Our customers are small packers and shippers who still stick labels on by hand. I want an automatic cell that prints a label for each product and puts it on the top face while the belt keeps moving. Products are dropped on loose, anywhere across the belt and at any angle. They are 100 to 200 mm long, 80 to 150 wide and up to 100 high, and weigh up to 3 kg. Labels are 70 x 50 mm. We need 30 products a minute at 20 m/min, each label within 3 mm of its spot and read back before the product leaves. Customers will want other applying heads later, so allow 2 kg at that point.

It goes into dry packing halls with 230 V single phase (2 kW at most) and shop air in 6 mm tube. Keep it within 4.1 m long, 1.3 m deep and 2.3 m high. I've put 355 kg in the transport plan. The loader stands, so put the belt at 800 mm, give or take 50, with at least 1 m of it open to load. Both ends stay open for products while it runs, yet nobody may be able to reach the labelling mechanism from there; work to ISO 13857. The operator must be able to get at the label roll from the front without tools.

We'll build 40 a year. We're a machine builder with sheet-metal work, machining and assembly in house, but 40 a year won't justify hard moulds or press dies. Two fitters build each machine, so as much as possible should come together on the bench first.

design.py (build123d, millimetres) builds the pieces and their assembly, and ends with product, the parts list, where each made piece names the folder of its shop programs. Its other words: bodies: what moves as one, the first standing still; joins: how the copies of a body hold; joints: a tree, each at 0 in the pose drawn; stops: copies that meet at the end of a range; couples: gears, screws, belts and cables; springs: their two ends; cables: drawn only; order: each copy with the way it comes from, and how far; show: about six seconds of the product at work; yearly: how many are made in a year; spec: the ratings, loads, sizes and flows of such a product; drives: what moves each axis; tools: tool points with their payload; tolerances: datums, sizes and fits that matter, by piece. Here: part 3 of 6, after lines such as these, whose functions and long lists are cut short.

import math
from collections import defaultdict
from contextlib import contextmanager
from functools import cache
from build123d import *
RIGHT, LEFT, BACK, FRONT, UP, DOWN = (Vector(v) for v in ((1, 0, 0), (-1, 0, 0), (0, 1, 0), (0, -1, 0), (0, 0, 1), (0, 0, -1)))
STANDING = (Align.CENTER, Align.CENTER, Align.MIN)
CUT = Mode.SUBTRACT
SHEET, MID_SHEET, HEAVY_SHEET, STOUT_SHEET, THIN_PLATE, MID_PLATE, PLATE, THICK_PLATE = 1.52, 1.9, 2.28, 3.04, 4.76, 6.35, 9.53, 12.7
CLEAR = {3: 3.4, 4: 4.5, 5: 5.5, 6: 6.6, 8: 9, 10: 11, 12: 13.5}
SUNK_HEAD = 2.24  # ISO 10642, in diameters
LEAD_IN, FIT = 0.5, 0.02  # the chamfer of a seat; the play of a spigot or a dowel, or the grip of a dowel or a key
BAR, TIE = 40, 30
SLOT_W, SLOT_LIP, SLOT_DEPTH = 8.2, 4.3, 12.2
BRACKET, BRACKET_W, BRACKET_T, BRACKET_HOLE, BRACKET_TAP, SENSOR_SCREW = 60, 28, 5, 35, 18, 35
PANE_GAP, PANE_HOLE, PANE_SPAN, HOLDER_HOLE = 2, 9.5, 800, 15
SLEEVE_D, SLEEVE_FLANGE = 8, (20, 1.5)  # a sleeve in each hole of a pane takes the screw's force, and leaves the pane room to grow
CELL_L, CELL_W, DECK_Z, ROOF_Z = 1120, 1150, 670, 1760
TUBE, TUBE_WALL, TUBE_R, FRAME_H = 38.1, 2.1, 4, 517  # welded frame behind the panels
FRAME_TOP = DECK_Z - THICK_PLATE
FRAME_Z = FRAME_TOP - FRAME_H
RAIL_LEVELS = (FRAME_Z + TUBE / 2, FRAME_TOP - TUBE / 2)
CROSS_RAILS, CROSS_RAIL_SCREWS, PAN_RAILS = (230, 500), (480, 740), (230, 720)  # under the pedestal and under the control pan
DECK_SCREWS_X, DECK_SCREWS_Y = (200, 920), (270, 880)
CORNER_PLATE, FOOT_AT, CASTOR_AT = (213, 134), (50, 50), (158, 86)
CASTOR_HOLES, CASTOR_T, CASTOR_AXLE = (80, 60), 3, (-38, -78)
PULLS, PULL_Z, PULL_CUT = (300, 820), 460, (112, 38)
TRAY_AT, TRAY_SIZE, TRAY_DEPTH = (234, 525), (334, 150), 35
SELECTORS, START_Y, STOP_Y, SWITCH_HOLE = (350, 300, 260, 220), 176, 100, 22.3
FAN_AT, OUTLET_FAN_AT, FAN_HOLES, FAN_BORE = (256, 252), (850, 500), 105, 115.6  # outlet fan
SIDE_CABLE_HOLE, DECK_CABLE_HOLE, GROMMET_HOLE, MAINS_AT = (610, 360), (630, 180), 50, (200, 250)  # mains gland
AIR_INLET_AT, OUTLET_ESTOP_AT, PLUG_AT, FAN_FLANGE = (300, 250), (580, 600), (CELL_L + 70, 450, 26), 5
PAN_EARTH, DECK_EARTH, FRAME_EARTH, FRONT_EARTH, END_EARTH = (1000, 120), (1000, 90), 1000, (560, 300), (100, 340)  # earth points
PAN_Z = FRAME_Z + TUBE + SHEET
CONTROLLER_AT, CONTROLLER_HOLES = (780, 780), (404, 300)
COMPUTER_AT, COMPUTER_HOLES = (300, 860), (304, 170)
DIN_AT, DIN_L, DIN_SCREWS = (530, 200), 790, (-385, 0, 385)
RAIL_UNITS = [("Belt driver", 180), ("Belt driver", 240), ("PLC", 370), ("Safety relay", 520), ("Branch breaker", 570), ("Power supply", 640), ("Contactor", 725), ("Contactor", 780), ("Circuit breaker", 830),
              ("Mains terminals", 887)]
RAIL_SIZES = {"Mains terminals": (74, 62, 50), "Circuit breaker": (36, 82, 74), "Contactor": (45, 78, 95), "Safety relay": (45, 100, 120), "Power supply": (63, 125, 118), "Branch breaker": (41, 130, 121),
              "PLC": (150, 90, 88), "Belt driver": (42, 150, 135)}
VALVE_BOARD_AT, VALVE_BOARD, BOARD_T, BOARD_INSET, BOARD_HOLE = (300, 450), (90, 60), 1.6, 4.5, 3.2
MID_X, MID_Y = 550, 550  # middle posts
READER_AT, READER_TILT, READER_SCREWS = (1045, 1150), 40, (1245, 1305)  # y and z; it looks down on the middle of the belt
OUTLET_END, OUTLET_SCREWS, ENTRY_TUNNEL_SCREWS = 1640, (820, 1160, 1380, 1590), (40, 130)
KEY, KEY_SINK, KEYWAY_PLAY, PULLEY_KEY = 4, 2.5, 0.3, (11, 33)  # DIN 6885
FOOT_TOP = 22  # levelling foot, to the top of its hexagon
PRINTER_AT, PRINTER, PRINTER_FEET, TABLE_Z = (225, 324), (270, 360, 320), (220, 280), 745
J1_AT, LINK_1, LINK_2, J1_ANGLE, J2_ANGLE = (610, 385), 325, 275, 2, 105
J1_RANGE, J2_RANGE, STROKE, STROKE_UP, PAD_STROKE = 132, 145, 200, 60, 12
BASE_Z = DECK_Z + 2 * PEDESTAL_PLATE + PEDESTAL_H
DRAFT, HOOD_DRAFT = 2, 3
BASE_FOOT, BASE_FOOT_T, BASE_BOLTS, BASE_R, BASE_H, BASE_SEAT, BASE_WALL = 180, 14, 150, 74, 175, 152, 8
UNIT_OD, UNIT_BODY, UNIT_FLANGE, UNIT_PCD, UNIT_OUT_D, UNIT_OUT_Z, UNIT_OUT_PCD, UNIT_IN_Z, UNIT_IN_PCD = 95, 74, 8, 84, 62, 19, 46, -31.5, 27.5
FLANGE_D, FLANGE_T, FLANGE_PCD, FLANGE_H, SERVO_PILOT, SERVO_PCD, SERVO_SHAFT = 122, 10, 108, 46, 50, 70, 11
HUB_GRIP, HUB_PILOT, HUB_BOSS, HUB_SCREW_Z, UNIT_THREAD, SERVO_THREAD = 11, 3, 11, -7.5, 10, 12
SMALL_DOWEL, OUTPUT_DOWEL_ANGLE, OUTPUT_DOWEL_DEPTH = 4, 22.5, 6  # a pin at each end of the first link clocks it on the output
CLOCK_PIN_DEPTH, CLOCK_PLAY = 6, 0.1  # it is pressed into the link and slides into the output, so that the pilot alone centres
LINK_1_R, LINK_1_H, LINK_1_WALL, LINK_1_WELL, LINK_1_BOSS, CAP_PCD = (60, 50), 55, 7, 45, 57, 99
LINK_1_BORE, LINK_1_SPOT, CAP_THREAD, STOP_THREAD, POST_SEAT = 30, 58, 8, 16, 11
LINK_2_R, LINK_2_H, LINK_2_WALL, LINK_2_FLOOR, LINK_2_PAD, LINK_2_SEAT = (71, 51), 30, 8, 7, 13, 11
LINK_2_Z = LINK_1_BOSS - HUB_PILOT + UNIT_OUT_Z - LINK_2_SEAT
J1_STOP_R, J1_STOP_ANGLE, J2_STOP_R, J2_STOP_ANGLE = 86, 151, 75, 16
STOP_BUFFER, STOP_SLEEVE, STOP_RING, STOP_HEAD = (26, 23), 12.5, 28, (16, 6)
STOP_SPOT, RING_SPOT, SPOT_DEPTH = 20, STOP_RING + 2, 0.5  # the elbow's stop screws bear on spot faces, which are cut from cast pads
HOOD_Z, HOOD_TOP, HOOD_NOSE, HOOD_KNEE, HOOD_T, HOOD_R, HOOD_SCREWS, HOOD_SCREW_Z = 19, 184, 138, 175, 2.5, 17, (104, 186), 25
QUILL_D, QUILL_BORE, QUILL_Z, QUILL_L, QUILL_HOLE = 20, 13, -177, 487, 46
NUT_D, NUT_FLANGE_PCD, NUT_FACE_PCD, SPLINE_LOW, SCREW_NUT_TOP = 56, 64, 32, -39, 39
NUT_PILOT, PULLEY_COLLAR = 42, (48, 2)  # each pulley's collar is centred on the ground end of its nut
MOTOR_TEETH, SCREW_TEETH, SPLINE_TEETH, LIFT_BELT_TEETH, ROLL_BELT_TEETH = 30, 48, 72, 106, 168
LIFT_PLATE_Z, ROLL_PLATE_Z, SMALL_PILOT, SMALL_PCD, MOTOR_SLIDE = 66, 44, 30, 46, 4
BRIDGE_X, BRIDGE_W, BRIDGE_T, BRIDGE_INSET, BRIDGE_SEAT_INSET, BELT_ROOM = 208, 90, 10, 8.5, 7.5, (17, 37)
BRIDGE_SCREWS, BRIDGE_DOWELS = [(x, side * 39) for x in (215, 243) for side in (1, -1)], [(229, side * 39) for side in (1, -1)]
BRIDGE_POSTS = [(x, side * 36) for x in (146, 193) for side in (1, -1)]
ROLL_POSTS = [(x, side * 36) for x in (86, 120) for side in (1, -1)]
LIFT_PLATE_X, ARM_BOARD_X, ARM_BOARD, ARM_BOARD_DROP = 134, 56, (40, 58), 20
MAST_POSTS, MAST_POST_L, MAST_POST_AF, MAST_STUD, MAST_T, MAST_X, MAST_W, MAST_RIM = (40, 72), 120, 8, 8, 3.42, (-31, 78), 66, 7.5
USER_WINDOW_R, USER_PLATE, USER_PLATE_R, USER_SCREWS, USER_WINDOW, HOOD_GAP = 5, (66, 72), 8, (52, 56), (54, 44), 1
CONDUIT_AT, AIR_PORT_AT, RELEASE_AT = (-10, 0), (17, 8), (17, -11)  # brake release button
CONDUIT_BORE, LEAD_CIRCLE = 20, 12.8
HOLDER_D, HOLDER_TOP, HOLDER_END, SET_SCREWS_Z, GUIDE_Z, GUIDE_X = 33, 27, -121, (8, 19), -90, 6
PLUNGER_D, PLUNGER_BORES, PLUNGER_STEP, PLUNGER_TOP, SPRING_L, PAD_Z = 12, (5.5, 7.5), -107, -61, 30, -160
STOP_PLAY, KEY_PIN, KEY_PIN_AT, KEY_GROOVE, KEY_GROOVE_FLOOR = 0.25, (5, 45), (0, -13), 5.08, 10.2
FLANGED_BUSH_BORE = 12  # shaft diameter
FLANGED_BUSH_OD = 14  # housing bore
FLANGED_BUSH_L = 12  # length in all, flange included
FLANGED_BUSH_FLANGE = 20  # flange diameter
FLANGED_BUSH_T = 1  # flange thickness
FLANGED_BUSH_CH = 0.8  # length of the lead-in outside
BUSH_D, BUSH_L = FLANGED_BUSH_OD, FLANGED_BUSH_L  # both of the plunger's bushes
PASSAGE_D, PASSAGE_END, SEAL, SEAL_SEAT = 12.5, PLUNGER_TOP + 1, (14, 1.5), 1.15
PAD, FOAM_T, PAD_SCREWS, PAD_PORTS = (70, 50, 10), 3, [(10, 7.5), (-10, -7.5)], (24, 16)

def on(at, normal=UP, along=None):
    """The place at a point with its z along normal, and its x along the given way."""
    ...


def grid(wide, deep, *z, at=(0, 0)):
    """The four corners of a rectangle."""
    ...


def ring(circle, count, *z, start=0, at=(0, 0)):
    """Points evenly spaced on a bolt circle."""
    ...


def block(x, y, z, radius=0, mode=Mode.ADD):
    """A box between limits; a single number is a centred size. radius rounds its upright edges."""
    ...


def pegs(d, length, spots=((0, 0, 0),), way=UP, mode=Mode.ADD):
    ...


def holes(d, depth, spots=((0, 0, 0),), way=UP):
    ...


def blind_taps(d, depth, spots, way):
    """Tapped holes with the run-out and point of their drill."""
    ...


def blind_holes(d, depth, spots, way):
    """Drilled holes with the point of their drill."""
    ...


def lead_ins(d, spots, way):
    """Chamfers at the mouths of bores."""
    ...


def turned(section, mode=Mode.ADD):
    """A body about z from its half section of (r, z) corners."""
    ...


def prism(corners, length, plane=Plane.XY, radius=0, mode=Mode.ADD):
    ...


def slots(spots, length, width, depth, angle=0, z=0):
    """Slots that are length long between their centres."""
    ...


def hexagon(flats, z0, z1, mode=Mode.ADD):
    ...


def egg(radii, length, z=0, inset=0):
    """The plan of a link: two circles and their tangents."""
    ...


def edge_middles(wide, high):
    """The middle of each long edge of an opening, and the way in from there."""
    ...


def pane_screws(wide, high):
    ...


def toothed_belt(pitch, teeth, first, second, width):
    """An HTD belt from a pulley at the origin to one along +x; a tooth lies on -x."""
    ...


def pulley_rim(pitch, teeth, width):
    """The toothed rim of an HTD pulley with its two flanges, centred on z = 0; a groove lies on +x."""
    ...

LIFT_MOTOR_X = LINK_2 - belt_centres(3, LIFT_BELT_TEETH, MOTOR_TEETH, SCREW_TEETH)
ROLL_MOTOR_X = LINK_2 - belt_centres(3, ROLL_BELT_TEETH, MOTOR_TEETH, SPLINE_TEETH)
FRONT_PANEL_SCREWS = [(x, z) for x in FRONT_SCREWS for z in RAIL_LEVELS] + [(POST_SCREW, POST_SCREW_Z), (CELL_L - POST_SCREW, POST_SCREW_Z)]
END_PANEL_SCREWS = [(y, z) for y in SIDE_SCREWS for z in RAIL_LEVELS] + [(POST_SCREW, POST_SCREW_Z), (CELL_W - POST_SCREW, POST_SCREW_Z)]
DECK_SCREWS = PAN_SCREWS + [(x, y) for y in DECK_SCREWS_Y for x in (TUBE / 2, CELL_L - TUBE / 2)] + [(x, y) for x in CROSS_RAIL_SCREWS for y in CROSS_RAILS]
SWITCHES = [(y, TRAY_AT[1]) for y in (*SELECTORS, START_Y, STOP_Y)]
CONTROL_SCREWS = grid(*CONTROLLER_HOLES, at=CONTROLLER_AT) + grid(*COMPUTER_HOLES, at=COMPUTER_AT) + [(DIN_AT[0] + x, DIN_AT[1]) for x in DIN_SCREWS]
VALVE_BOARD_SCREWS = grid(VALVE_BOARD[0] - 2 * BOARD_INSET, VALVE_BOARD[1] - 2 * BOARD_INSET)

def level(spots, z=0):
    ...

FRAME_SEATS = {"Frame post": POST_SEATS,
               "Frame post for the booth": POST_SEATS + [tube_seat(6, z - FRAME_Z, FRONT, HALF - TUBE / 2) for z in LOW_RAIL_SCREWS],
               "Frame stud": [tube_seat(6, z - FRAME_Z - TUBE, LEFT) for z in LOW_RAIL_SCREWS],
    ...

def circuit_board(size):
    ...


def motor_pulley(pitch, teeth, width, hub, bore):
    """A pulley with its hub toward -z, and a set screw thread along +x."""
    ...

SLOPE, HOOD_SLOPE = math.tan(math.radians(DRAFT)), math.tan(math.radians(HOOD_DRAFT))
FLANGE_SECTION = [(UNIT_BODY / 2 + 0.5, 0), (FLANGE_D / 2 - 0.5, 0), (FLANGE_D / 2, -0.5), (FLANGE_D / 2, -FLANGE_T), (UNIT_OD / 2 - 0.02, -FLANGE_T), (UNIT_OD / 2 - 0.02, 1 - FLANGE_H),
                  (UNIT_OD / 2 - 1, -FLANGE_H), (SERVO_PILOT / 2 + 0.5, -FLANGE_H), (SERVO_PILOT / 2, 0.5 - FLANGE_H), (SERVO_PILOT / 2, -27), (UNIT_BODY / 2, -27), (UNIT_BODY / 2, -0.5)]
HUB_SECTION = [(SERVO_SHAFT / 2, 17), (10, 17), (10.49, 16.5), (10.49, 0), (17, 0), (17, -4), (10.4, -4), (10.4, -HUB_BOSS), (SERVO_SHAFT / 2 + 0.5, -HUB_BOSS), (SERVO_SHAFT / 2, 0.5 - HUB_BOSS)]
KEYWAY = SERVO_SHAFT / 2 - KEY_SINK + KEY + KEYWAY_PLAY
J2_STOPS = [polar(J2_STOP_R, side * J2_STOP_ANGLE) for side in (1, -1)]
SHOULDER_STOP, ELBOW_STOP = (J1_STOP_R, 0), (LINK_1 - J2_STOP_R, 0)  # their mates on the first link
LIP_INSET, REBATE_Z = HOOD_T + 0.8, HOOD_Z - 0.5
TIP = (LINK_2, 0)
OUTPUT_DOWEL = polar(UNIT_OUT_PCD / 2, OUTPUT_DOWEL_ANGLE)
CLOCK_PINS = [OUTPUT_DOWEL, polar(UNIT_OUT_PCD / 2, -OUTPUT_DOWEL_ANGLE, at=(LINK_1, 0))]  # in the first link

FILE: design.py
@cache
def make_conduit_gland():
    with BuildPart() as gland:
        turned([(10, -11), (12.5, -11), (12.5, 0), (16, 0), (16, 45), (17.5, 48), (17.5, 72), (13.2, 75), (13.2, 50), (10, 50)])
    return gland.part


ELBOW_H, ELBOW_OUT, ELBOW_R, SWIVEL_NECK, SWIVEL_FLANGE, SWIVEL_COLLAR, SWIVEL_H, SWIVEL_PLAY = 54, 32, 26, 10, 4, 15, 18, 0.1


@cache
def make_conduit_swivel():
    """The fixed part of the conduit's fitting: a threaded neck, and a journal whose collar keeps the elbow on."""
    with BuildPart() as neck:
        turned([(0, -SWIVEL_NECK), (12.5, -SWIVEL_NECK), (12.5, SWIVEL_COLLAR), (13.5, SWIVEL_COLLAR), (13.5, SWIVEL_H), (0, SWIVEL_H)])
        hexagon(30, 0, SWIVEL_FLANGE)
        holes(CONDUIT_BORE, SWIVEL_NECK + SWIVEL_H, [(0, 0, -SWIVEL_NECK)])
    return neck.part


@cache
def make_conduit_elbow():
    """The turning part of the conduit's fitting; the leads and the air tube pass loose through it."""
    rim, roof = SWIVEL_FLANGE + SWIVEL_PLAY, SWIVEL_H + SWIVEL_PLAY
    with BuildPart() as elbow:
        with BuildLine(Plane.XZ) as way:
            FilletPolyline((0, roof), (0, ELBOW_H), (ELBOW_OUT, ELBOW_H), radius=ELBOW_R)
        with BuildSketch(Plane.XY.offset(roof)):
            Circle(14.5)
            Circle(CONDUIT_BORE / 2, mode=CUT)
        sweep(path=way.wire())
        turned([(12.55, rim), (16, rim), (16, roof + 4), (CONDUIT_BORE / 2, roof + 4), (CONDUIT_BORE / 2, roof), (13.6, roof), (13.6, SWIVEL_COLLAR - SWIVEL_PLAY), (12.55, SWIVEL_COLLAR - SWIVEL_PLAY)])
    return elbow.part


@cache
def make_stop_buffer():
    with BuildPart() as buffer:
        pegs(*STOP_BUFFER)
        holes(10.2, STOP_BUFFER[1])
        holes(16.4, STOP_BUFFER[1], [(0, 0, STOP_SLEEVE)])
    return buffer.part


@cache
def make_stop_ring():
    with BuildPart() as buffer:
        pegs(STOP_RING, STOP_HEAD[1])
        holes(STOP_HEAD[0] - 0.4, STOP_HEAD[1])
    return buffer.part


@cache
def make_stop_screw():
    with BuildPart() as screw:
        pegs(*STOP_HEAD)
        pegs(10, 12, way=DOWN)
        hexagon(7, 1.5, STOP_HEAD[1], CUT)
    return screw.part


@cache
def make_reducer_housing():
    with BuildPart() as case:
        pegs(UNIT_BODY - FIT, 40.5, [(0, 0, -25.5)])
        chamfer(case.edges().filter_by(GeomType.CIRCLE), 0.8)
        pegs(UNIT_OD, UNIT_FLANGE)
        holes(3.5, UNIT_FLANGE, ring(UNIT_PCD, 12, 0, start=15))
        holes(UNIT_OUT_D + 0.2, UNIT_OUT_Z, [(0, 0, 2)])
        holes(26.2, 50, [(0, 0, -30)])
    return case.part


@cache
def make_reducer_output():
    with BuildPart() as disc:
        pegs(UNIT_OUT_D - FIT, UNIT_OUT_Z - 2.1, [(0, 0, 2.1)])
        chamfer(disc.edges().filter_by(GeomType.CIRCLE), 0.5)
        holes(4, 6, ring(UNIT_OUT_PCD, 8, UNIT_OUT_Z), DOWN)
        holes(SMALL_DOWEL + CLOCK_PLAY, OUTPUT_DOWEL_DEPTH, [(*OUTPUT_DOWEL, UNIT_OUT_Z)], DOWN)
        holes(26.2, UNIT_OUT_Z)
    return disc.part


@cache
def make_wave_generator():
    with BuildPart() as shaft:
        turned([(10.5, UNIT_IN_Z), (17, UNIT_IN_Z), (17, -25.6), (13, -25.6), (13, UNIT_OUT_Z), (10.5, UNIT_OUT_Z)])
        holes(3, 4.5, ring(UNIT_IN_PCD, 6, UNIT_IN_Z))
    return shaft.part


@cache
def make_input_hub():
    with BuildPart() as hub:
        turned(HUB_SECTION)
        block((0, KEYWAY), KEY, 40, mode=CUT)
        holes(CLEAR[3], 4, ring(UNIT_IN_PCD, 6, 0), DOWN)
        holes(4, 12, [(0, 0, HUB_SCREW_Z)], BACK)
    return hub.part


@cache
def make_motor_flange():
    with BuildPart() as flange:
        turned(FLANGE_SECTION)
        holes(CLEAR[5], FLANGE_T, ring(FLANGE_PCD, 6, 0, start=30), DOWN)
        holes(5, UNIT_OD, [(0, 0, UNIT_IN_Z + HUB_SCREW_Z)], BACK)  # way to the hub's set screw
        blind_taps(3, UNIT_THREAD, ring(UNIT_PCD, 12, 0, start=15), DOWN)
        blind_taps(5, SERVO_THREAD, ring(SERVO_PCD, 4, -FLANGE_H, start=45), UP)
        blind_taps(5, SERVO_THREAD, grid(*MAST_POSTS, -FLANGE_H), UP)  # for the mast's posts; the two flanges are alike, so the shoulder's are spare
    return flange.part


def servo_case(frame, length, pilot, shaft):
    """A square servo motor below z = 0, with its pilot above and a bore for its shaft."""
    block(frame, frame, (-length, 0), frame / 12)
    pegs(pilot - FIT, 2.5)
    holes(shaft + 0.1, 32.5, [(0, 0, -30)])


@cache
def make_joint_motor():
    with BuildPart() as case:
        servo_case(60, 66, SERVO_PILOT, SERVO_SHAFT)
        holes(CLEAR[5], 6, ring(SERVO_PCD, 4, 0, start=45), DOWN)
        holes(13, 60, ring(SERVO_PCD + 3, 4, -6, start=45), DOWN)
        block(20, (30, 40), (-62, -44))  # power socket
    return case.part


@cache
def make_joint_motor_encoder():
    with BuildPart() as cap:
        pegs(52, 22, [(0, 0, -88)])
        chamfer(cap.edges().sort_by(Axis.Z)[0], 3)
        block(18, (20, 36), (-84, -70))  # encoder socket
    return cap.part


@cache
def make_joint_motor_shaft():
    with BuildPart() as shaft:
        pegs(SERVO_SHAFT, 59.9, [(0, 0, -29.9)])
        block((3, 6), KEY - FIT, (11, 29), mode=CUT)
    return shaft.part


@cache
def make_motor_key():
    with BuildPart() as key:
        block((3, 3 + KEY), KEY, (11, 29))
    return key.part


def stock_pads(d, stock, spots, way):
    """Cast pads, from which spot faces of this diameter are cut."""
    if stock:
        r = d / 2 - 0.6
        with BuildPart() as pad:
            with BuildSketch(Plane.XZ) as half:
                Polygon((0, -1), (r + 3, -1), (r + 3, 0), (r, 0), (r - stock * SLOPE, stock), (0, stock), align=None)
                fillet(half.vertices().sort_by_distance((r, 0))[0], 2)
            revolve()
        with Locations(*[on(spot, way) for spot in spots]):
            add(pad.part)


def first_link_room(stock=0):
    """The channel under the first link, which a core forms."""
    roof, flare = LINK_1_H - LINK_1_WALL, stock * SLOPE
    with BuildPart() as room:
        with BuildSketch(Plane.XY.offset(-stock)) as plan:
            add(egg(LINK_1_R, LINK_1, inset=LINK_1_WALL - flare))
            split(bisect_by=Plane.YZ.offset(LINK_1_WELL + LINK_1_WALL - flare))
            SlotCenterToCenter(2 * J1_STOP_R, 20 - 2 * flare, mode=CUT)  # rib for the shoulder's stop
            fillet(plan.vertices().group_by(Axis.X)[0], 10)
        extrude(amount=roof + stock, taper=DRAFT)
        fillet(room.faces().sort_by(Axis.Z)[-1].edges(), 4)
        for x, radius, low in ((LINK_1, 32, roof - 8), (ELBOW_STOP[0], 10.5, roof - 5)):  # bosses for the elbow and its stop
            with Locations((x, 0, low)):
                Cone(radius, radius + (roof - low) * SLOPE, roof - low, align=STANDING, mode=CUT)
        fillet(room.faces().sort_by(Axis.Z)[-1].inner_wires().edges(), 3)
    return room.part


def first_link_casting(stock=0):
    """An open channel with a well over the shoulder's screws and a boss under the elbow; stock lies on the faces that are machined."""
    floor = HUB_PILOT + HUB_GRIP + 2
    with BuildPart() as casting:
        extrude(egg(LINK_1_R, LINK_1, -stock, -stock * SLOPE), LINK_1_H + stock, taper=DRAFT)
        fillet(casting.faces().sort_by(Axis.Z)[-1].edges(), 5)
        add(first_link_room(stock), mode=CUT)
        with Locations((LINK_1, 0, LINK_1_H)):
            Cone(41, 41 - 1.25 * (LINK_1_BOSS - LINK_1_H + stock), LINK_1_BOSS - LINK_1_H + stock, align=STANDING)
        stock_pads(RING_SPOT, stock, level([ELBOW_STOP], LINK_1_H), UP)
        turned([(0, floor), (LINK_1_WELL - 6, floor), (LINK_1_WELL - 1.5, floor + 4), (LINK_1_WELL, LINK_1_H), (0, LINK_1_H)], CUT)
    return casting.part


@cache
def make_first_link():
    seat = LINK_1_BOSS - HUB_PILOT
    with BuildPart() as link:
        add(first_link_casting())
        holes(UNIT_OUT_D, HUB_PILOT, [(0, 0, 0), (LINK_1, 0, seat)])
        lead_ins(UNIT_OUT_D, [(0, 0, 0)], UP)
        lead_ins(UNIT_OUT_D, [(LINK_1, 0, LINK_1_BOSS)], DOWN)
        holes(LINK_1_SPOT, 6, [(0, 0, HUB_PILOT + HUB_GRIP), (LINK_1, 0, seat - HUB_GRIP - 6)])
        for x, z, pin in zip((0, LINK_1), (0, LINK_1_BOSS - 20), CLOCK_PINS):
            holes(LINK_1_BORE, 20, [(x, 0, z)])
            holes(CLEAR[4], 20, ring(UNIT_OUT_PCD, 8, z, at=(x, 0)))
            holes(SMALL_DOWEL - FIT, 20, [(*pin, z)])
        blind_taps(3, CAP_THREAD, ring(CAP_PCD, 3, LINK_1_H), DOWN)
        blind_taps(10, STOP_THREAD, level([SHOULDER_STOP]), UP)
        holes(10, 14, level([ELBOW_STOP], LINK_1_H), DOWN)
        holes(RING_SPOT, SPOT_DEPTH, level([ELBOW_STOP], LINK_1_H), DOWN)
    return link.part


@cache
def make_shoulder_cap():
    with BuildPart() as cap:
        pegs(CAP_PCD + 9, SHEET)
        holes(CLEAR[3], SHEET, ring(CAP_PCD, 3, 0))
    return cap.part

def hood_screw(x, side):
    """The point on the hood's flank where a screw bears, and the flank's normal."""
    taper = (LINK_2_R[0] - LINK_2_R[1]) / LINK_2
    out = Vector(taper, side * math.sqrt(1 - taper**2))
    flank = LINK_2_R[0] - taper * x - (HOOD_SCREW_Z - HOOD_Z) * HOOD_SLOPE
    return Vector(x, 0, HOOD_SCREW_Z) + out * flank, (out + UP * HOOD_SLOPE).normalized()


HOOD_FIXINGS = [hood_screw(x, side) for x in HOOD_SCREWS for side in (1, -1)]


def second_link_room(stock=0):
    """The hollow of the tray, which a core forms; its floor is thinner between the spacers."""
    top, x0, x1 = LINK_2_H + stock, ROLL_POSTS[0][0] + 2, BRIDGE_X - 4
    with BuildPart() as room:
        extrude(egg(LINK_2_R, LINK_2, top, LINK_2_WALL - stock * SLOPE), top - LINK_2_PAD, dir=DOWN, taper=DRAFT)
        fillet(room.faces().sort_by(Axis.Z)[0].edges(), 2)
        with BuildSketch(Plane(((x0 + x1) / 2, 0, LINK_2_PAD))):
            RectangleRounded(x1 - x0, 56, 14)
        extrude(amount=LINK_2_PAD - LINK_2_FLOOR, dir=DOWN, taper=52)
    return room.part


def second_link_casting(stock=0):
    """A tray; stock lies on its rim and under its stops."""
    top = LINK_2_H + stock
    with BuildPart() as casting:
        extrude(egg(LINK_2_R, LINK_2, top, (HOOD_Z - top) * SLOPE), top, dir=DOWN, taper=DRAFT)
        fillet(casting.faces().sort_by(Axis.Z)[0].edges(), 7)
        add(second_link_room(stock), mode=CUT)
        stock_pads(STOP_SPOT, stock, level(J2_STOPS), DOWN)
    return casting.part


def bridge_plan(inset, x):
    """The second link's nose from x on, so far inside its outline, with two flats for the vise."""
    with BuildSketch() as plan:
        add(egg(LINK_2_R, LINK_2, inset=inset))
        with Locations((x, 0)):
            Rectangle(LINK_2, BRIDGE_W + 2 * (BRIDGE_INSET - inset), align=(Align.MIN, Align.CENTER), mode=Mode.INTERSECT)
        fillet(plan.vertices().group_by(Axis.X)[0], 6)
    return plan.sketch


def bridge_seat():
    return bridge_plan(BRIDGE_SEAT_INSET, BRIDGE_X - 2)


@cache
def make_second_link():
    with BuildPart() as link:
        add(second_link_casting())
        extrude(egg(LINK_2_R, LINK_2, REBATE_Z, -5) - egg(LINK_2_R, LINK_2, REBATE_Z, LIP_INSET), LINK_2_H, mode=CUT)  # rebate for the hood
        holes(FLANGE_D + 1, LINK_2_H, [(0, 0, LINK_2_SEAT)])
        extrude(bridge_seat().moved(Pos(0, 0, LINK_2_SEAT)), LINK_2_H, mode=CUT)
        for d, spot in ((UNIT_OD, (0, 0)), (NUT_D, TIP)):
            holes(d, LINK_2_SEAT, level([spot]))
            lead_ins(d, level([spot], LINK_2_SEAT), DOWN)
        holes(SMALL_DOWEL - FIT, LINK_2_SEAT, level(BRIDGE_DOWELS))
        holes(5, LINK_2_PAD, ring(FLANGE_PCD, 6, 0, start=30) + level(BRIDGE_POSTS + ROLL_POSTS + BRIDGE_SCREWS))
        holes(POST_SEAT, 4, level(BRIDGE_POSTS + ROLL_POSTS, LINK_2_SEAT))
        holes(4, LINK_2_PAD, ring(NUT_FLANGE_PCD, 6, 0, at=TIP))
        holes(10, LINK_2_PAD, level(J2_STOPS))
        holes(STOP_SPOT, SPOT_DEPTH, level(J2_STOPS))
        for spot, normal in HOOD_FIXINGS:
            holes(4, 11, [spot], -normal)
    return link.part


def hood_form(inset=0, below=0):
    """The hood's outer form, or the form so far inside it, carried on so far below its rim."""
    z, nose = HOOD_Z - below, LINK_2 + LINK_2_R[1]
    crown = ((nose - HOOD_KNEE) ** 2 + (HOOD_TOP - HOOD_NOSE) ** 2) / (2 * (HOOD_TOP - HOOD_NOSE))
    with BuildPart() as form:
        extrude(egg(LINK_2_R, LINK_2, z, inset - below * HOOD_SLOPE), HOOD_TOP + 5 - z, taper=HOOD_DRAFT)
        with BuildSketch(Plane.XZ):
            with Locations((HOOD_KNEE, HOOD_TOP - crown)):
                Circle(crown - inset)
            Polygon((-100, z - 1), (HOOD_KNEE, z - 1), (HOOD_KNEE, HOOD_TOP - inset), (-100, HOOD_TOP - inset), align=None)
        extrude(amount=100, both=True, mode=Mode.INTERSECT)
        fillet([edge for edge in form.edges() if edge.bounding_box().min.Z > HOOD_NOSE - 20 and edge.bounding_box().size.X > 1], HOOD_R - inset)
    return form.part


HOOD_WINDOW = [size + 2 * HOOD_GAP for size in USER_PLATE]  # with the air tube unplugged, the hood lifts over the user plate and the elbow and slides back along the conduit


@cache
def make_hood():
    with BuildPart() as hood:
        add(hood_form())
        add(hood_form(HOOD_T, 1), mode=CUT)
        holes(QUILL_HOLE, HOOD_TOP, [(*TIP, LINK_2_H)])
        block(*HOOD_WINDOW, (HOOD_TOP - 10, HOOD_TOP), USER_PLATE_R + HOOD_GAP, CUT)
        for spot, normal in HOOD_FIXINGS:
            holes(CLEAR[4], 5, [spot + normal], -normal)
    return hood.part


@cache
def make_hood_washer():
    with BuildPart() as washer:
        pegs(9, 1)
        holes(4.2, 1)
    return washer.part


@cache
def make_user_plate():
    with BuildPart() as plate:
        block(*USER_PLATE, (0, STOUT_SHEET), USER_PLATE_R)
        holes(CLEAR[3], STOUT_SHEET, grid(*USER_SCREWS, 0))
        holes(25.5, STOUT_SHEET, level([CONDUIT_AT]))
        holes(12.5, STOUT_SHEET, level([AIR_PORT_AT]))
        holes(12.2, STOUT_SHEET, level([RELEASE_AT]))
    return plate.part


@cache
def make_brake_release_button():
    with BuildPart() as button:
        turned([(0, -18), (5, -18), (5, -12), (6, -12), (6, 0), (7, 0), (7, 1), (6.5, 1.5), (4.5, 1.5), (4.5, 1.8), (0, 1.8)])
    return button.part


@cache
def make_button_nut():
    with BuildPart() as lock:
        hexagon(14, 0, 3)
        holes(12, 3)
    return lock.part


BRIDGE_TOP, MAST_FOOT = LIFT_PLATE_Z + MID_PLATE, LINK_2_SEAT + FLANGE_H
MAST_Z = MAST_FOOT + MAST_POST_L
MAST_TOP = MAST_Z + MAST_T
USER_Z = MAST_TOP + STOUT_SHEET
ARM_BOARD_SCREWS = grid(ARM_BOARD[0] - 2 * BOARD_INSET, ARM_BOARD[1] - 2 * BOARD_INSET, at=(ARM_BOARD_X, 0))


@cache
def make_mast_post():
    with BuildPart() as post:
        hexagon(MAST_POST_AF, 0, MAST_POST_L)
        pegs(5, MAST_STUD, way=DOWN)
        holes(5, SERVO_THREAD, [(0, 0, MAST_POST_L)], DOWN)
    return post.part


@cache
def make_cable_mast():
    """The head of the mast: it stands on four posts round the elbow's motor, and carries the conduit's pull and the arm board."""
    x, y = MAST_POSTS[0] / 2 + MAST_RIM / 2, MAST_POSTS[1] / 2 + MAST_RIM
    half = [(MAST_X[0], MAST_W / 2), (-x, y), (x, y), (-MAST_X[0], MAST_W / 2), (MAST_X[1], MAST_W / 2)]
    with BuildPart() as mast:
        prism(half + [(u, -v) for u, v in half[::-1]], MAST_T, radius=4)
        with Locations(*grid(*MAST_POSTS, MAST_T)):
            CounterSinkHole(CLEAR[5] / 2, SUNK_HEAD * 5 / 2, counter_sink_angle=90)
        holes(3, MAST_T, grid(*USER_SCREWS, 0))
        holes(4.2, MAST_T, level(ARM_BOARD_SCREWS))
        block(*USER_WINDOW, (0, MAST_T), USER_WINDOW_R, CUT)
    return mast.part


@cache
def make_arm_board():
    return circuit_board(ARM_BOARD)


def spacer_section(length):
    return [(2.75, 0), (4.7, 0), (5, 0.3), (5, length - 0.3), (4.7, length), (2.75, length)]


@cache
def make_bridge_spacer():
    with BuildPart() as spacer:
        turned(spacer_section(LIFT_PLATE_Z - LINK_2_SEAT))
    return spacer.part


@cache
def make_motor_spacer():
    with BuildPart() as spacer:
        turned(spacer_section(ROLL_PLATE_Z - LINK_2_SEAT))
    return spacer.part


BRIDGE_H, BRIDGE_DOWEL_DEPTH = BRIDGE_TOP - LINK_2_SEAT, 10


def belt_room(x):
    """The room for both belts and the nuts' pulleys from x on, open toward the motors."""
    with BuildSketch() as plan:
        add(egg(BELT_ROOM, LINK_2 - ROLL_MOTOR_X).moved(Pos(ROLL_MOTOR_X, 0)))
        split(bisect_by=Plane.YZ.offset(x))
    return plan.sketch


@cache
def make_nut_bridge():
    """A horseshoe that stands round the spline nut on two dowels, and carries the ball screw's nut in line with it."""
    with BuildPart() as bridge:
        extrude(bridge_plan(BRIDGE_INSET, BRIDGE_X), BRIDGE_H)
        extrude(belt_room(BRIDGE_X - 1), BRIDGE_H - BRIDGE_T, mode=CUT)
        holes(NUT_D, BRIDGE_H, level([TIP]))
        lead_ins(NUT_D, level([TIP], BRIDGE_H), DOWN)
        holes(4, BRIDGE_T, ring(NUT_FLANGE_PCD, 6, BRIDGE_H, at=TIP), DOWN)
        holes(CLEAR[5], BRIDGE_H, level(BRIDGE_SCREWS))
        holes(SMALL_DOWEL + FIT, BRIDGE_DOWEL_DEPTH, level(BRIDGE_DOWELS))
        blind_holes(SMALL_DOWEL - 0.2, BRIDGE_DOWEL_DEPTH + 2, level(BRIDGE_DOWELS), UP)
    return bridge.part


def motor_plate(x, motor_x, posts, t):
    """A quill motor's plate, which slides under its four screws to tension the belt."""
    with BuildPart() as plate:
        block(x, 88, (0, t), 5)
        holes(SMALL_PILOT + 0.4, t, [(motor_x, 0, 0)])
        holes(CLEAR[4], t, ring(SMALL_PCD, 4, 0, start=45, at=(motor_x, 0)))
        slots(posts, MOTOR_SLIDE, CLEAR[5], t)
    return plate.part


@cache
def make_roll_motor_plate():
    return motor_plate((ROLL_POSTS[0][0] - 12, ROLL_POSTS[-1][0] + 10), ROLL_MOTOR_X, ROLL_POSTS, THIN_PLATE)


@cache
def make_lift_motor_plate():
    return motor_plate((LIFT_PLATE_X, BRIDGE_X - 4), LIFT_MOTOR_X, BRIDGE_POSTS, MID_PLATE)


@cache
def make_lift_motor():
    with BuildPart() as case:
        servo_case(40, 84, SMALL_PILOT, 8)
        pegs(38, 16, [(0, 0, -100)])  # encoder, behind the brake
        block(16, (20, 28), (-80, -60))
        holes(4, 8, ring(SMALL_PCD, 4, 0, start=45), DOWN)
    return case.part


@cache
def make_roll_motor():
    with BuildPart() as case:
        servo_case(42, 46, SMALL_PILOT, 8)  # planetary head
        block(40, 40, (-106, -46), 3)
        pegs(38, 16, [(0, 0, -122)])  # encoder
        block(16, (20, 28), (-102, -82))
        holes(4, 8, ring(SMALL_PCD, 4, 0, start=45), DOWN)
    return case.part


@cache
def make_small_motor_shaft():
    with BuildPart() as shaft:
        pegs(8, 54.9, [(0, 0, -29.9)])
        block((3.5, 5), 8, (4, 25), mode=CUT)
    return shaft.part


@cache
def make_motor_pulley():
    return motor_pulley(3, MOTOR_TEETH, 10, 20, 8)


def nut_pulley(teeth, way):
    """way: toward its nut."""
    with BuildPart() as pulley:
        pulley_rim(3, teeth, 10)
        pegs(*PULLEY_COLLAR, [way * 6.5], way)
        holes(NUT_PILOT + FIT, PULLEY_COLLAR[1], [way * 6.5], way)
        lead_ins(NUT_PILOT + FIT, [way * (6.5 + PULLEY_COLLAR[1])], -way)
        holes(22, 13, [(0, 0, -6.5)])
        holes(CLEAR[4], 13, ring(NUT_FACE_PCD, 6, -6.5))
    return pulley.part


@cache
def make_screw_pulley():
    return nut_pulley(SCREW_TEETH, UP)


@cache
def make_spline_pulley():
    return nut_pulley(SPLINE_TEETH, DOWN)


@cache
def make_lift_belt():
    return toothed_belt(3, LIFT_BELT_TEETH, MOTOR_TEETH, SCREW_TEETH, 9)


@cache
def make_roll_belt():
    return toothed_belt(3, ROLL_BELT_TEETH, MOTOR_TEETH, SPLINE_TEETH, 9)


def nut_housing(low, high):
    """The outer ring of a rotary nut's bearing; its flange stands on z = 0."""
    with BuildPart() as housing:
        pegs(NUT_D - FIT, high - low, [(0, 0, low)])
        chamfer(housing.edges().filter_by(GeomType.CIRCLE), 0.8)
        pegs(72, 6)
        holes(NUT_PILOT + 0.1, high - low, [(0, 0, low)])
        holes(CLEAR[4], 6, ring(NUT_FLANGE_PCD, 6, 0))
    return housing.part


@cache
def make_spline_nut_housing():
    return nut_housing(SPLINE_LOW + 2, 8)


@cache
def make_spline_nut():
    with BuildPart() as sleeve:
        pegs(NUT_PILOT, 11 - SPLINE_LOW, [(0, 0, SPLINE_LOW)])
        holes(QUILL_D + 0.06, 60, [(0, 0, SPLINE_LOW)])
        for y in ((9.03, 11), (-11, -9.03)):  # rows of balls in the quill's grooves
            block(2.94, y, (SPLINE_LOW, 11))
        holes(4, 8, ring(NUT_FACE_PCD, 6, 11), DOWN)
    return sleeve.part


@cache
def make_screw_nut_housing():
    return nut_housing(-9, SCREW_NUT_TOP - 2)


@cache
def make_screw_nut():
    with BuildPart() as sleeve:
        pegs(NUT_PILOT, SCREW_NUT_TOP + 12, [(0, 0, -12)])
        holes(QUILL_D + 0.06, 60, [(0, 0, -12)])
        holes(4, 8, ring(NUT_FACE_PCD, 6, -12))
    return sleeve.part


@cache
def make_quill():
    with BuildPart() as shaft:
        pegs(QUILL_D, QUILL_L)
        chamfer(shaft.edges().filter_by(GeomType.CIRCLE), 0.5)
        holes(QUILL_BORE, QUILL_L)
        holes(14, 10, [(0, 0, QUILL_L)], DOWN)  # M14 x 1 for the swivel
        for y in ((9, 11), (-11, -9)):
            block(3, y, (0, QUILL_L), mode=CUT)
        block((9, 11), 12, (3, HOLDER_TOP - 3), mode=CUT)  # flat for the tool's set screws
    return shaft.part


@cache
def make_stop_collar():
    with BuildPart() as collar:
        pegs(38, 12)
        holes(QUILL_D, 12)
        block((0, 20), 1.5, (0, 12), mode=CUT)
        pegs(4, 16, [(14.5, -8, 6)], BACK)
    return collar.part


@cache
def make_quill_swivel():
    with BuildPart() as swivel:
        pegs(14, 30, [(0, 0, -8)])
        hexagon(17, 0, 6)
        pegs(12, 20, [(0, 0, 14)], LEFT)
        holes(6, 22, [(0, 0, -8)])
        holes(6, 20, [(0, 0, 14)], LEFT)
    return swivel.part


HOLDER_SECTION = [(QUILL_D / 2 + 0.5, HOLDER_TOP), (HOLDER_D / 2 - 1, HOLDER_TOP), (HOLDER_D / 2, HOLDER_TOP - 1), (HOLDER_D / 2, HOLDER_END + 1), (HOLDER_D / 2 - 1, HOLDER_END),
                  (BUSH_D / 2 + LEAD_IN, HOLDER_END), (BUSH_D / 2, HOLDER_END + LEAD_IN), (BUSH_D / 2, PLUNGER_TOP), (BUSH_D / 2 - 0.25, PLUNGER_TOP), (BUSH_D / 2 - 0.25, PASSAGE_END), (PASSAGE_D / 2, PASSAGE_END),
                  (PASSAGE_D / 2, -SEAL_SEAT), (SEAL[0] / 2 + SEAL[1], -SEAL_SEAT), (SEAL[0] / 2 + SEAL[1], 0), (QUILL_D / 2, 0), (QUILL_D / 2, HOLDER_TOP - 0.5)]
SPRING_SEAT = HOLDER_END - FLANGED_BUSH_T
SPRING_Z = SPRING_SEAT - SPRING_L
PLUNGER_SECTION = [(0, PLUNGER_TOP), (5.5, PLUNGER_TOP), (PLUNGER_D / 2 - 0.03, PLUNGER_TOP - 0.5), (PLUNGER_D / 2 - 0.03, SPRING_Z), (8, SPRING_Z), (8, PAD_Z + 5), (17, PAD_Z + 5), (17, PAD_Z),
                   (4.98, PAD_Z), (4.98, PAD_Z - 2.6), (4.6, PAD_Z - 3), (0, PAD_Z - 3)]
GUIDE_PINS, GUIDE_PIN_L, GUIDE_SPOT, CHANNEL = [(side * GUIDE_X, 0, GUIDE_Z) for side in (1, -1)], 28, 5.5, (4.763, 3)


def key_groove():
    """The plan of the groove, open at the holder's end, in which the plunger's pin keeps the pad from turning."""
    low, high = HOLDER_END - KEY_GROOVE, PAD_Z + KEY_PIN[1] + PAD_STROKE + 1
    with BuildSketch(Plane.XZ.offset(KEY_GROOVE_FLOOR)) as plan:
        with Locations((0, (low + high) / 2)):
            SlotCenterToCenter(high - low, KEY_GROOVE, rotation=90)
    return plan.sketch


@cache
def make_tool_holder():
    with BuildPart() as holder:
        turned(HOLDER_SECTION)
        holes(5, HOLDER_D, [(0, 0, z) for z in SET_SCREWS_Z], RIGHT)
        holes(SMALL_DOWEL - FIT, HOLDER_D, [(x, -HOLDER_D / 2, z) for x, _, z in GUIDE_PINS], BACK)
        holes(GUIDE_SPOT, 5, [(x, -GUIDE_PIN_L / 2, z) for x, _, z in GUIDE_PINS], FRONT)  # spot faces, level with the dowels' ends
        extrude(key_groove(), HOLDER_D, mode=CUT)
    return holder.part


@cache
def make_quill_seal():
    with BuildPart() as seal:
        Torus((SEAL[0] + SEAL[1]) / 2, SEAL[1] / 2)
    return seal.part


@cache
def make_plunger_bush():
    """A dry plastic bush, drawn with the grip that it has in its seat; it goes in along +z."""
    r = BUSH_D / 2 + FIT
    with BuildPart() as bush:
        turned([(0, 0), (r, 0), (r, BUSH_L - 0.8), (r - 0.45, BUSH_L), (0, BUSH_L)])
        holes(PLUNGER_D, BUSH_L)
    return bush.part


def make_flanged_bush_bush():
    with BuildPart() as bush:
        with Locations((0, 0, FLANGED_BUSH_T - FLANGED_BUSH_L)):
            Cylinder(FLANGED_BUSH_OD / 2, FLANGED_BUSH_L, align=(Align.CENTER, Align.CENTER, Align.MIN))
        chamfer(bush.edges().filter_by(GeomType.CIRCLE).sort_by(Axis.Z)[0], FLANGED_BUSH_CH, FLANGED_BUSH_CH * math.tan(math.radians(30)), reference=bush.faces().filter_by(GeomType.CYLINDER)[0])
        Cylinder(FLANGED_BUSH_FLANGE / 2, FLANGED_BUSH_T, align=(Align.CENTER, Align.CENTER, Align.MIN))
        Cylinder(FLANGED_BUSH_BORE / 2, 3 * FLANGED_BUSH_L, mode=Mode.SUBTRACT)
        rims = bush.edges().filter_by(GeomType.CIRCLE)
        chamfer(rims.group_by(Axis.Z)[-1].sort_by(SortBy.RADIUS)[0], 0.3 * FLANGED_BUSH_T)
        fillet(rims.group_by(Axis.Z)[-1].sort_by(SortBy.RADIUS)[-1], 0.2 * FLANGED_BUSH_T)
    return bush.part


def guide_flats():
    """Two dowels lie across these flats, well clear of them, and stop the plunger at both ends."""
    with BuildSketch(Plane.XZ) as flats:
        with Locations(*[(x, z - PAD_STROKE / 2) for x, _, z in GUIDE_PINS]):
            SlotOverall(PAD_STROKE + SMALL_DOWEL, SMALL_DOWEL + 2 * STOP_PLAY, rotation=90)
    return flats.sketch


@cache
def make_plunger():
    with BuildPart() as plunger:
        turned(PLUNGER_SECTION)
        holes(CLEAR[4], 5, level(PAD_SCREWS, PAD_Z))
        holes(KEY_PIN[0] - FIT, 5, level([KEY_PIN_AT], PAD_Z))
        extrude(guide_flats(), PLUNGER_D, both=True, mode=CUT)
        holes(PLUNGER_BORES[0], PLUNGER_TOP - PLUNGER_STEP, [(0, 0, PLUNGER_TOP)], DOWN)
        blind_holes(PLUNGER_BORES[1], PLUNGER_STEP - PLUNGER_SECTION[-1][1], [(0, 0, PLUNGER_SECTION[-1][1])], UP)
    return plunger.part


SPRING_D, SPRING_WIRE, SPRING_FREE, SPRING_COILS = 15, 1.1, 50, 8  # 12 to 19 N, against 9 N of suction on the plunger


@cache
def make_pad_spring():
    with BuildPart() as spring:
        pegs(SPRING_D, SPRING_L)
        holes(SPRING_D - 2 * SPRING_WIRE, SPRING_L)
    return spring.part


@cache
def make_vacuum_pad():
    with BuildPart() as pad:
        block(PAD[0], PAD[1], (0, PAD[2]), 5)
        slots([(0, 0)], 2 * PAD_PORTS[0], *CHANNEL)
        slots([(k * PAD_PORTS[0], 0) for k in (-1, 0, 1)], 2 * PAD_PORTS[1], *CHANNEL, 90)
        holes(10, PAD[2])
        holes(4, PAD[2], level(PAD_SCREWS))
    return pad.part


@cache
def make_pad_foam():
    """Closed-cell foam; it and the pad are change parts, cut to the label's size."""
    with BuildPart() as foam:
        block(PAD[0], PAD[1], (0, FOAM_T), 5)
        holes(4, FOAM_T, [(i * PAD_PORTS[0], k * PAD_PORTS[1], 0) for i in (-1, 0, 1) for k in (-1, 0, 1)])
    return foam.part


# ---------------------------------------------------------------- Where each copy goes, in the order of assembly

PLACES, BODIES = defaultdict(list), {"frame": []}
ORDER, JOINS, JOINTS, COUPLES, DRIVES, EARTH_LUGS = [[]], [], [], [], [], []


class Site:
    """A place on one of the product's bodies, from which copies are set out."""

    def __init__(self, place=Location(), body="frame"):
        self.place, self.body = place, body

    def at(self, place=Location(), body=None):
        return Site(self.place * place, body or self.body)

    def point(self, *spot):
        return [round(v, 3) for v in (self.place * Pos(*spot)).position]

    def way(self, way):
        return [round(v, 6) for v in (self.place * Pos(Vector(way).normalized())).position - self.place.position]

    def copy(self, name, place=Location()):
        PLACES[name].append(self.place * place)
        BODIES.setdefault(self.body, []).append(f"{name}-{len(PLACES[name])}")
        return BODIES[self.body][-1]

    def step(self, copies, way, travel):
        ORDER[-1].append({"put": list(copies), "from": self.way(way), "travel": travel})
        return copies

    def put(self, name, place, way, travel=40):
        return self.step([self.copy(name, place)], way, travel)[0]

    def put_all(self, name, places, way, travel=40):
        return self.step([self.copy(name, place) for place in places], way, travel)

    def by_way(self, *moves):
        """The last step takes these moves, from its place outward."""
        ORDER[-1][-1] = {"put": ORDER[-1][-1]["put"], "path": [[round(v * move.length, 3) for v in self.way(move)] for move in moves]}

    def dowels(self, name, host, spots, normal, depth):
        """Pins that are pressed so deep into a face."""
        pins = self.put_all(name, [on(Vector(spot) - normal * depth, normal) for spot in spots], normal, depth + 10)
        join("press", host, *pins)
        return pins

    def screws(self, name, spots, normal):
        return self.put_all(name, [on(spot, normal) for spot in spots], normal, int(name.rpartition("x")[2]) + 15)

    def wrap(self, name, place):
        """A belt, laid round its wheels."""
        ORDER[-1].append({"put": [belt := self.copy(name, place)], "in_place": "wound"})
        return belt

    def nuts(self, slots):
        """Hammer nuts drop into their slot and lock with a quarter turn. slots: (point, the face's normal, way of the slot)."""
        for spot, normal, along in slots:
            self.put("Slot nut", on(spot, normal, along), normal, 15)
            ORDER[-1][-1]["turn"] = {"at": self.point(*spot), "axis": self.way(normal), "angle": 90}

    def slot_screws(self, name, slots, grip):
        for normal in dict.fromkeys(tuple(normal) for _, normal, _ in slots):
            self.screws(name, [Vector(spot) + n * grip for spot, n, _ in slots if tuple(n) == normal], Vector(normal))

    def fix(self, name, place, slots, screw, grip, way=None, travel=40):
        """A piece that is screwed to slot nuts."""
        self.nuts(slots)
        copy = self.put(name, place, way or slots[0][1], travel)
        self.slot_screws(screw, slots, grip)
        return copy

    @contextmanager
    def aside(self, way, travel):
        """What is put within is built aside, and then brought in as one."""
        ORDER.append([])
        yield
        steps = ORDER.pop()
        group = f"{steps[-1].get('group') or steps[-1]['put'][0]} unit".lstrip("@")
        ORDER[-1] += [{"group": group, "steps": steps}, {"put": [f"@{group}"], "from": self.way(way), "travel": travel}]

    def joint(self, name, kind, carrier, axis=UP, **more):
        JOINTS.append({"name": name, "type": kind, "on": carrier, "moves": self.body, "at": self.point(0, 0, 0), "axis": self.way(axis), **more})


def join(how, copy, *others):
    JOINS.extend([copy, other, how] for other in others)


FLOOR = Site()
DOOR = Site(body="door")
BASE = FLOOR.at(on((*J1_AT, BASE_Z), UP, BACK))
J1_MODULE = BASE.at(Pos(0, 0, BASE_SEAT + FLANGE_T))
FIRST = J1_MODULE.at(Pos(0, 0, UNIT_OUT_Z - HUB_PILOT) * Rot(0, 0, J1_ANGLE), "first link")
SECOND = FIRST.at(Pos(LINK_1, 0, LINK_2_Z) * Rot(0, 0, J2_ANGLE), "second link")
QUILL = SECOND.at(Pos(*TIP, QUILL_Z), "quill")
PAD_SITE = QUILL.at(body="pad")
ELBOW = SECOND.at(Pos(*CONDUIT_AT, USER_Z) * Rot(0, 0, 180 - J2_ANGLE), "conduit elbow")
TABLE = FLOOR.at(Pos(PRINTER_AT[0], 0, DECK_Z))
PAN = FLOOR.at(Pos(0, 0, PAN_Z))
READER = FLOOR.at(on((CELL_L - BAR - THIN_PLATE, *READER_AT), LEFT, FRONT) * Rot(0, 0, READER_TILT))


def bracket(site, corner, u, v, screw=None, slot=None):
    """A corner bracket with its legs along u and v. screw: for the leg along u, where that lies on a tapped hole. slot: the way of the slot under the other leg."""
    a, b = Vector(corner) + u * BRACKET_HOLE, Vector(corner) + v * BRACKET_HOLE
    site.fix("Corner bracket", on(corner, u.cross(v), u), [(b, u, slot or v)] + [(a, v, u)] * (not screw), "Cap screw M6x16", BRACKET_T, u * (0.2 if slot else 1) + v)
    if screw:
        site.screws(screw, [a + v * BRACKET_T], v)


def corners(corner, u, v, wide, high):
    return [(Vector(corner) + u * (wide * i) + v * (high * k), u * (1 - 2 * i), v * (1 - 2 * k)) for k in (0, 1) for i in (0, 1)]


def glaze(site, name, corner, u, v, wide, high, from_booth=False):
    """A pane on its four brackets and its holders; the one between booth and cell is lowered into the booth, and the outlet's slides over its tunnel."""
    normal = u.cross(v)
    out = -normal if from_booth else normal
    for spot, way in edge_middles(wide, high):
        holder = site.at(on(corner, normal, u) * on(spot, UP, way.cross(UP)))
        if abs(holder.point(0, 0, 0)[2] - DECK_Z) < 1:
            holder.put("Pane holder", Pos(), BACK)
            holder.screws("Cap screw M6x16", [(HOLDER_HOLE, BRACKET_T, 0)], BACK)
        else:
            holder.fix("Pane holder", Pos(), [((HOLDER_HOLE, 0, 0), BACK, RIGHT)], "Cap screw M6x16", BRACKET_T)
    site.put(name, on(Vector(corner) + out * (BRACKET_W / 2 + THIN_PLATE * from_booth), normal, u), out)
    if from_booth:
        site.by_way(out * 80, UP * (high + 60))
    elif name == "Outlet pane":
        site.by_way(out * (OUTLET_END - CELL_L + 40))
    spots = [Vector(corner) + u * x + v * y + out * (BRACKET_W / 2 + THIN_PLATE) for x, y, _ in pane_screws(wide, high)]
    site.put_all("Pane sleeve", [on(spot, out) for spot in spots], out, 15)
    site.screws("Thread lock screw M5x16", [spot + out * SLEEVE_FLANGE[1] for spot in spots], out)


def end_screw(site, centre, side, size=BAR):
    """Through a profile, from its slot on that side, into the end of the one behind it."""
    site.screws("Button screw M8x40", [Vector(centre) + side * (size / 2 - SLOT_DEPTH * size / BAR)], side)


def panel_part(site, name, lock, t, legend=False):
    """A part with a threaded neck, and its nut behind a panel whose face lies on z = 0."""
    if legend:
        site.put("Legend plate", Pos(), UP)
    site.put(name, Pos(0, 0, 1 if legend else 0), UP)
    site.put(lock, on((0, 0, -t), DOWN, RIGHT), DOWN, 25)


def fan(site):
    site.put("Fan filter", Pos(), UP)
    site.put("Fan", on((0, 0, -SHEET), DOWN, RIGHT), DOWN)
    site.screws("Button screw M4x20", grid(FAN_HOLES, FAN_HOLES, 6), UP)
    for spot in grid(FAN_HOLES, FAN_HOLES):
        site.put("Lock nut M4", on((*spot, -SHEET - FAN_FLANGE), DOWN), DOWN)
        site.by_way(DOWN * 10, Vector(spot) * 0.4)


def clinch(site, sheet, thread, spots, way, kind="Clinch nut"):
    """Clinch nuts, pressed into the face of a sheet that looks this way."""
    join("press", sheet, *site.put_all(f"{kind} M{thread}", [on(spot, way) for spot in spots], way, 8))


def earth_point(site, sheet=None, t=SHEET):
    """An earth wire's lug on a face that lies on z = 0, bare of paint: on a stud that is pressed into a sheet, or else under a screw."""
    if sheet:
        join("press", sheet, site.put("Clinch stud M5x12", Pos(0, 0, -t), DOWN, 15))
    site.put("Earth lug", Pos(), UP, 15)
    site.put("Toothed washer", Pos(0, 0, 1), UP, 15)
    if sheet:
        site.put("Nut M5", Pos(0, 0, 1.6), UP, 15)
    else:
        site.screws("Thread lock screw M5x12", [(0, 0, 1.6)], UP)
    EARTH_LUGS.append(site)


def foot(site, name, thread, seat, tab=None):
    """A levelling foot with its lock nut under a face at the height of seat."""
    with site.aside(DOWN, 70):
        site.put(name, Pos(), UP)
        if tab is not None:
            site.put("Floor tab", Rot(0, 0, tab), UP, 90)
            site.put(f"Nut M{thread}", Pos(0, 0, FOOT_TOP + HEAVY_SHEET), UP, 90)
        site.put(f"Nut M{thread}", on((0, 0, seat), DOWN), UP, 70)

def build_cabinet():
    m, far_x, far_y = TUBE / 2, CELL_L - TUBE / 2, CELL_W - TUBE / 2
    spots = [(m, m), (far_x, m), (far_x, far_y), (m, far_y)]
    long, short = ("Frame front rail", "Frame front rail"), ("Frame low side rail", "Frame side rail")
    sides = [(RIGHT, long), (BACK, short), (LEFT, long), (FRONT, short)]
    posts, rails = [], []
    for k, (spot, (way, names)) in enumerate(zip(spots, sides)):
        posts.append(FLOOR.put("Frame post for the booth" if k == 3 else "Frame post", on((*spot, FRAME_Z), UP, way), UP, FRAME_H + 20))
        rails.append([FLOOR.put(name, on(Vector(*spot, z) + way * m, way, UP.cross(way)), way.cross(UP), 60) for name, z in zip(names, RAIL_LEVELS)])
    for k in range(4):
        join("weld", posts[k], *rails[k], *rails[k - 1])
    join("weld", FLOOR.put("Frame stud", Pos(m, MID_Y, FRAME_Z + TUBE), LEFT, 60), *rails[3])
    for k, (name, places, way) in enumerate((("Frame pan rail", PAN_RAILS, DOWN), ("Frame cross rail", CROSS_RAILS, UP))):
        for rail in FLOOR.put_all(name, [on((TUBE, y, RAIL_LEVELS[k]), RIGHT, BACK) for y in places], way, 60):
            join("weld", rail, rails[1][k], rails[3][k])
    bases = [on((x, y, FRAME_Z - PLATE / 2), u.cross(v), u) for (x, y), u, v in zip(((0, 0), (CELL_L, 0), (CELL_L, CELL_W), (0, CELL_W)), (RIGHT, LEFT, LEFT, RIGHT), (BACK, BACK, FRONT, FRONT))]
    for k, plate in enumerate(FLOOR.put_all("Corner plate", bases, DOWN)):
        join("weld", plate, rails[k][0], rails[k - 1][0])
    for name, seats in FRAME_SEATS.items():
        for k, place in enumerate(PLACES[name], 1):
            for thread, seat in seats:
                join("crimp", FLOOR.at(place * seat).put(f"Rivet nut M{thread}", Pos(), UP, 20), f"{name}-{k}")
    earth_point(FLOOR.at(on((FRAME_EARTH, CROSS_RAILS[0], RAIL_LEVELS[1] - m), DOWN, LEFT)))
    for k, place in enumerate(bases):
        castor = FLOOR.at(on((*FLOOR.at(place).point(*CASTOR_AT, 0)[:2], FRAME_Z - PLATE), UP, RIGHT if k < 2 else LEFT))
        castor.step([castor.copy("Castor fork"), castor.copy("Castor wheel", on((0, *CASTOR_AXLE), RIGHT))], DOWN, 40)
        castor.screws("Cap screw M8x12", grid(*CASTOR_HOLES, -CASTOR_T), DOWN)
        foot(FLOOR.at(Pos(*FLOOR.at(place).point(*FOOT_AT, 0)[:2], 0)), "Cell foot", 16, FRAME_Z - PLATE)

    with FLOOR.aside(FRONT, CELL_W + 20):
        pan = PAN.put("Control pan", Pos(0, 0, -SHEET), UP)
        clinch(PAN, pan, 5, level(CONTROL_SCREWS, -SHEET), DOWN)
        board = PAN.at(Pos(*VALVE_BOARD_AT, -SHEET))
        join("press", pan, *board.put_all("Standoff M3x12", [Pos(*spot) for spot in VALVE_BOARD_SCREWS], DOWN))
        board.put("Valve board", Pos(0, 0, 12), UP)
        board.screws("Cap screw M3x8", level(VALVE_BOARD_SCREWS, 12 + BOARD_T), UP)
        rail = PAN.put("DIN rail", Pos(*DIN_AT), UP)
        PAN.screws("Thread lock screw M5x8", level(CONTROL_SCREWS[8:], 1), UP)
        for name, x in RAIL_UNITS:
            join("clamp", PAN.put(name, Pos(x, DIN_AT[1]), RIGHT, DIN_AT[0] + DIN_L / 2 - x + RAIL_SIZES[name][0] / 2 + 2), rail)
        PAN.put("Robot controller", Pos(*CONTROLLER_AT), UP)
        PAN.put("Vision computer", Pos(*COMPUTER_AT), UP)
        PAN.screws("Thread lock screw M5x8", level(CONTROL_SCREWS[:8], 2), UP)
        earth_point(PAN.at(on((*PAN_EARTH, 0), UP, LEFT)), pan)
    FLOOR.by_way(UP * 12, FRONT * (CELL_W + 20))
    for y, out in ((m, FRONT), (far_y, BACK)):
        PAN.screws("Button screw M6x16", [(x, y, 0) for x in DECK_SCREWS_X], UP)
        PAN.by_way(UP * 30, out * 60)
    with FLOOR.aside(UP, 40):
        deck = FLOOR.put("Deck", Pos(0, 0, FRAME_TOP), UP)
        earth_point(FLOOR.at(on((*DECK_EARTH, FRAME_TOP), DOWN, LEFT)))
    FLOOR.screws("Button screw M6x30", level(DECK_SCREWS, DECK_Z), UP)
    join("snap", FLOOR.put("Deck grommet", Pos(*DECK_CABLE_HOLE, FRAME_TOP), UP), deck)

    for site in (FLOOR.at(on((0, 0, 0), FRONT, RIGHT)), FLOOR.at(on((CELL_L, CELL_W, 0), BACK, LEFT))):
        with site.aside(UP, 40):
            panel = site.put("Front panel", Pos(), UP)
            earth_point(site.at(on((*FRONT_EARTH, 0), DOWN, BACK)), panel)
        site.screws("Thread lock screw M5x16", level(FRONT_PANEL_SCREWS, SHEET), UP)
        join("snap", panel, *site.put_all("Recessed pull", [Pos(x, PULL_Z, SHEET) for x in PULLS], UP))
    with FLOOR.aside(RIGHT, 60):
        earth_point(FLOOR.at(on((CELL_L, *END_EARTH), LEFT, UP)), FLOOR.put("Right panel", on((CELL_L, 0, 0), RIGHT, BACK), RIGHT))
        fan(FLOOR.at(on((CELL_L + SHEET, *OUTLET_FAN_AT), RIGHT, BACK)))
        panel_part(FLOOR.at(on((CELL_L + SHEET, *MAINS_AT), RIGHT, BACK)), "Mains gland", "Gland nut", SHEET)
        panel_part(FLOOR.at(on((CELL_L + SHEET, *AIR_INLET_AT), RIGHT, BACK)), "Air bulkhead", "Bulkhead nut", SHEET)
        panel_part(FLOOR.at(on((CELL_L + SHEET, *OUTLET_ESTOP_AT), RIGHT, UP)), "Emergency stop button", "Contact block", SHEET, True)
    FLOOR.screws("Thread lock screw M5x16", [(CELL_L + SHEET, y, z) for y, z in END_PANEL_SCREWS], RIGHT)
    with FLOOR.aside(LEFT, 100):
        panel = FLOOR.put("Left panel", on((-SHEET, 0, 0), RIGHT, BACK), LEFT)
        earth_point(FLOOR.at(on((0, *END_EARTH), RIGHT, UP)), panel)
        join("weld", FLOOR.put("Switch tray", on((TRAY_DEPTH + SHEET, *TRAY_AT), LEFT, BACK), RIGHT), panel)
        for name, spot in zip(["Selector switch"] * len(SELECTORS) + ["Start button", "Stop button"], SWITCHES):
            panel_part(FLOOR.at(on((TRAY_DEPTH, *spot), LEFT, FRONT)), name, "Lamp block" if "button" in name else "Contact block", SHEET)
        fan(FLOOR.at(on((-SHEET, *FAN_AT), LEFT, FRONT)))
        join("snap", FLOOR.put("Grommet", on((0, *SIDE_CABLE_HOLE), LEFT, FRONT), LEFT), panel)
    FLOOR.screws("Thread lock screw M5x16", [(-SHEET, y, z) for y, z in END_PANEL_SCREWS], LEFT)
    FLOOR.put("Mains plug", on(PLUG_AT, BACK), UP)
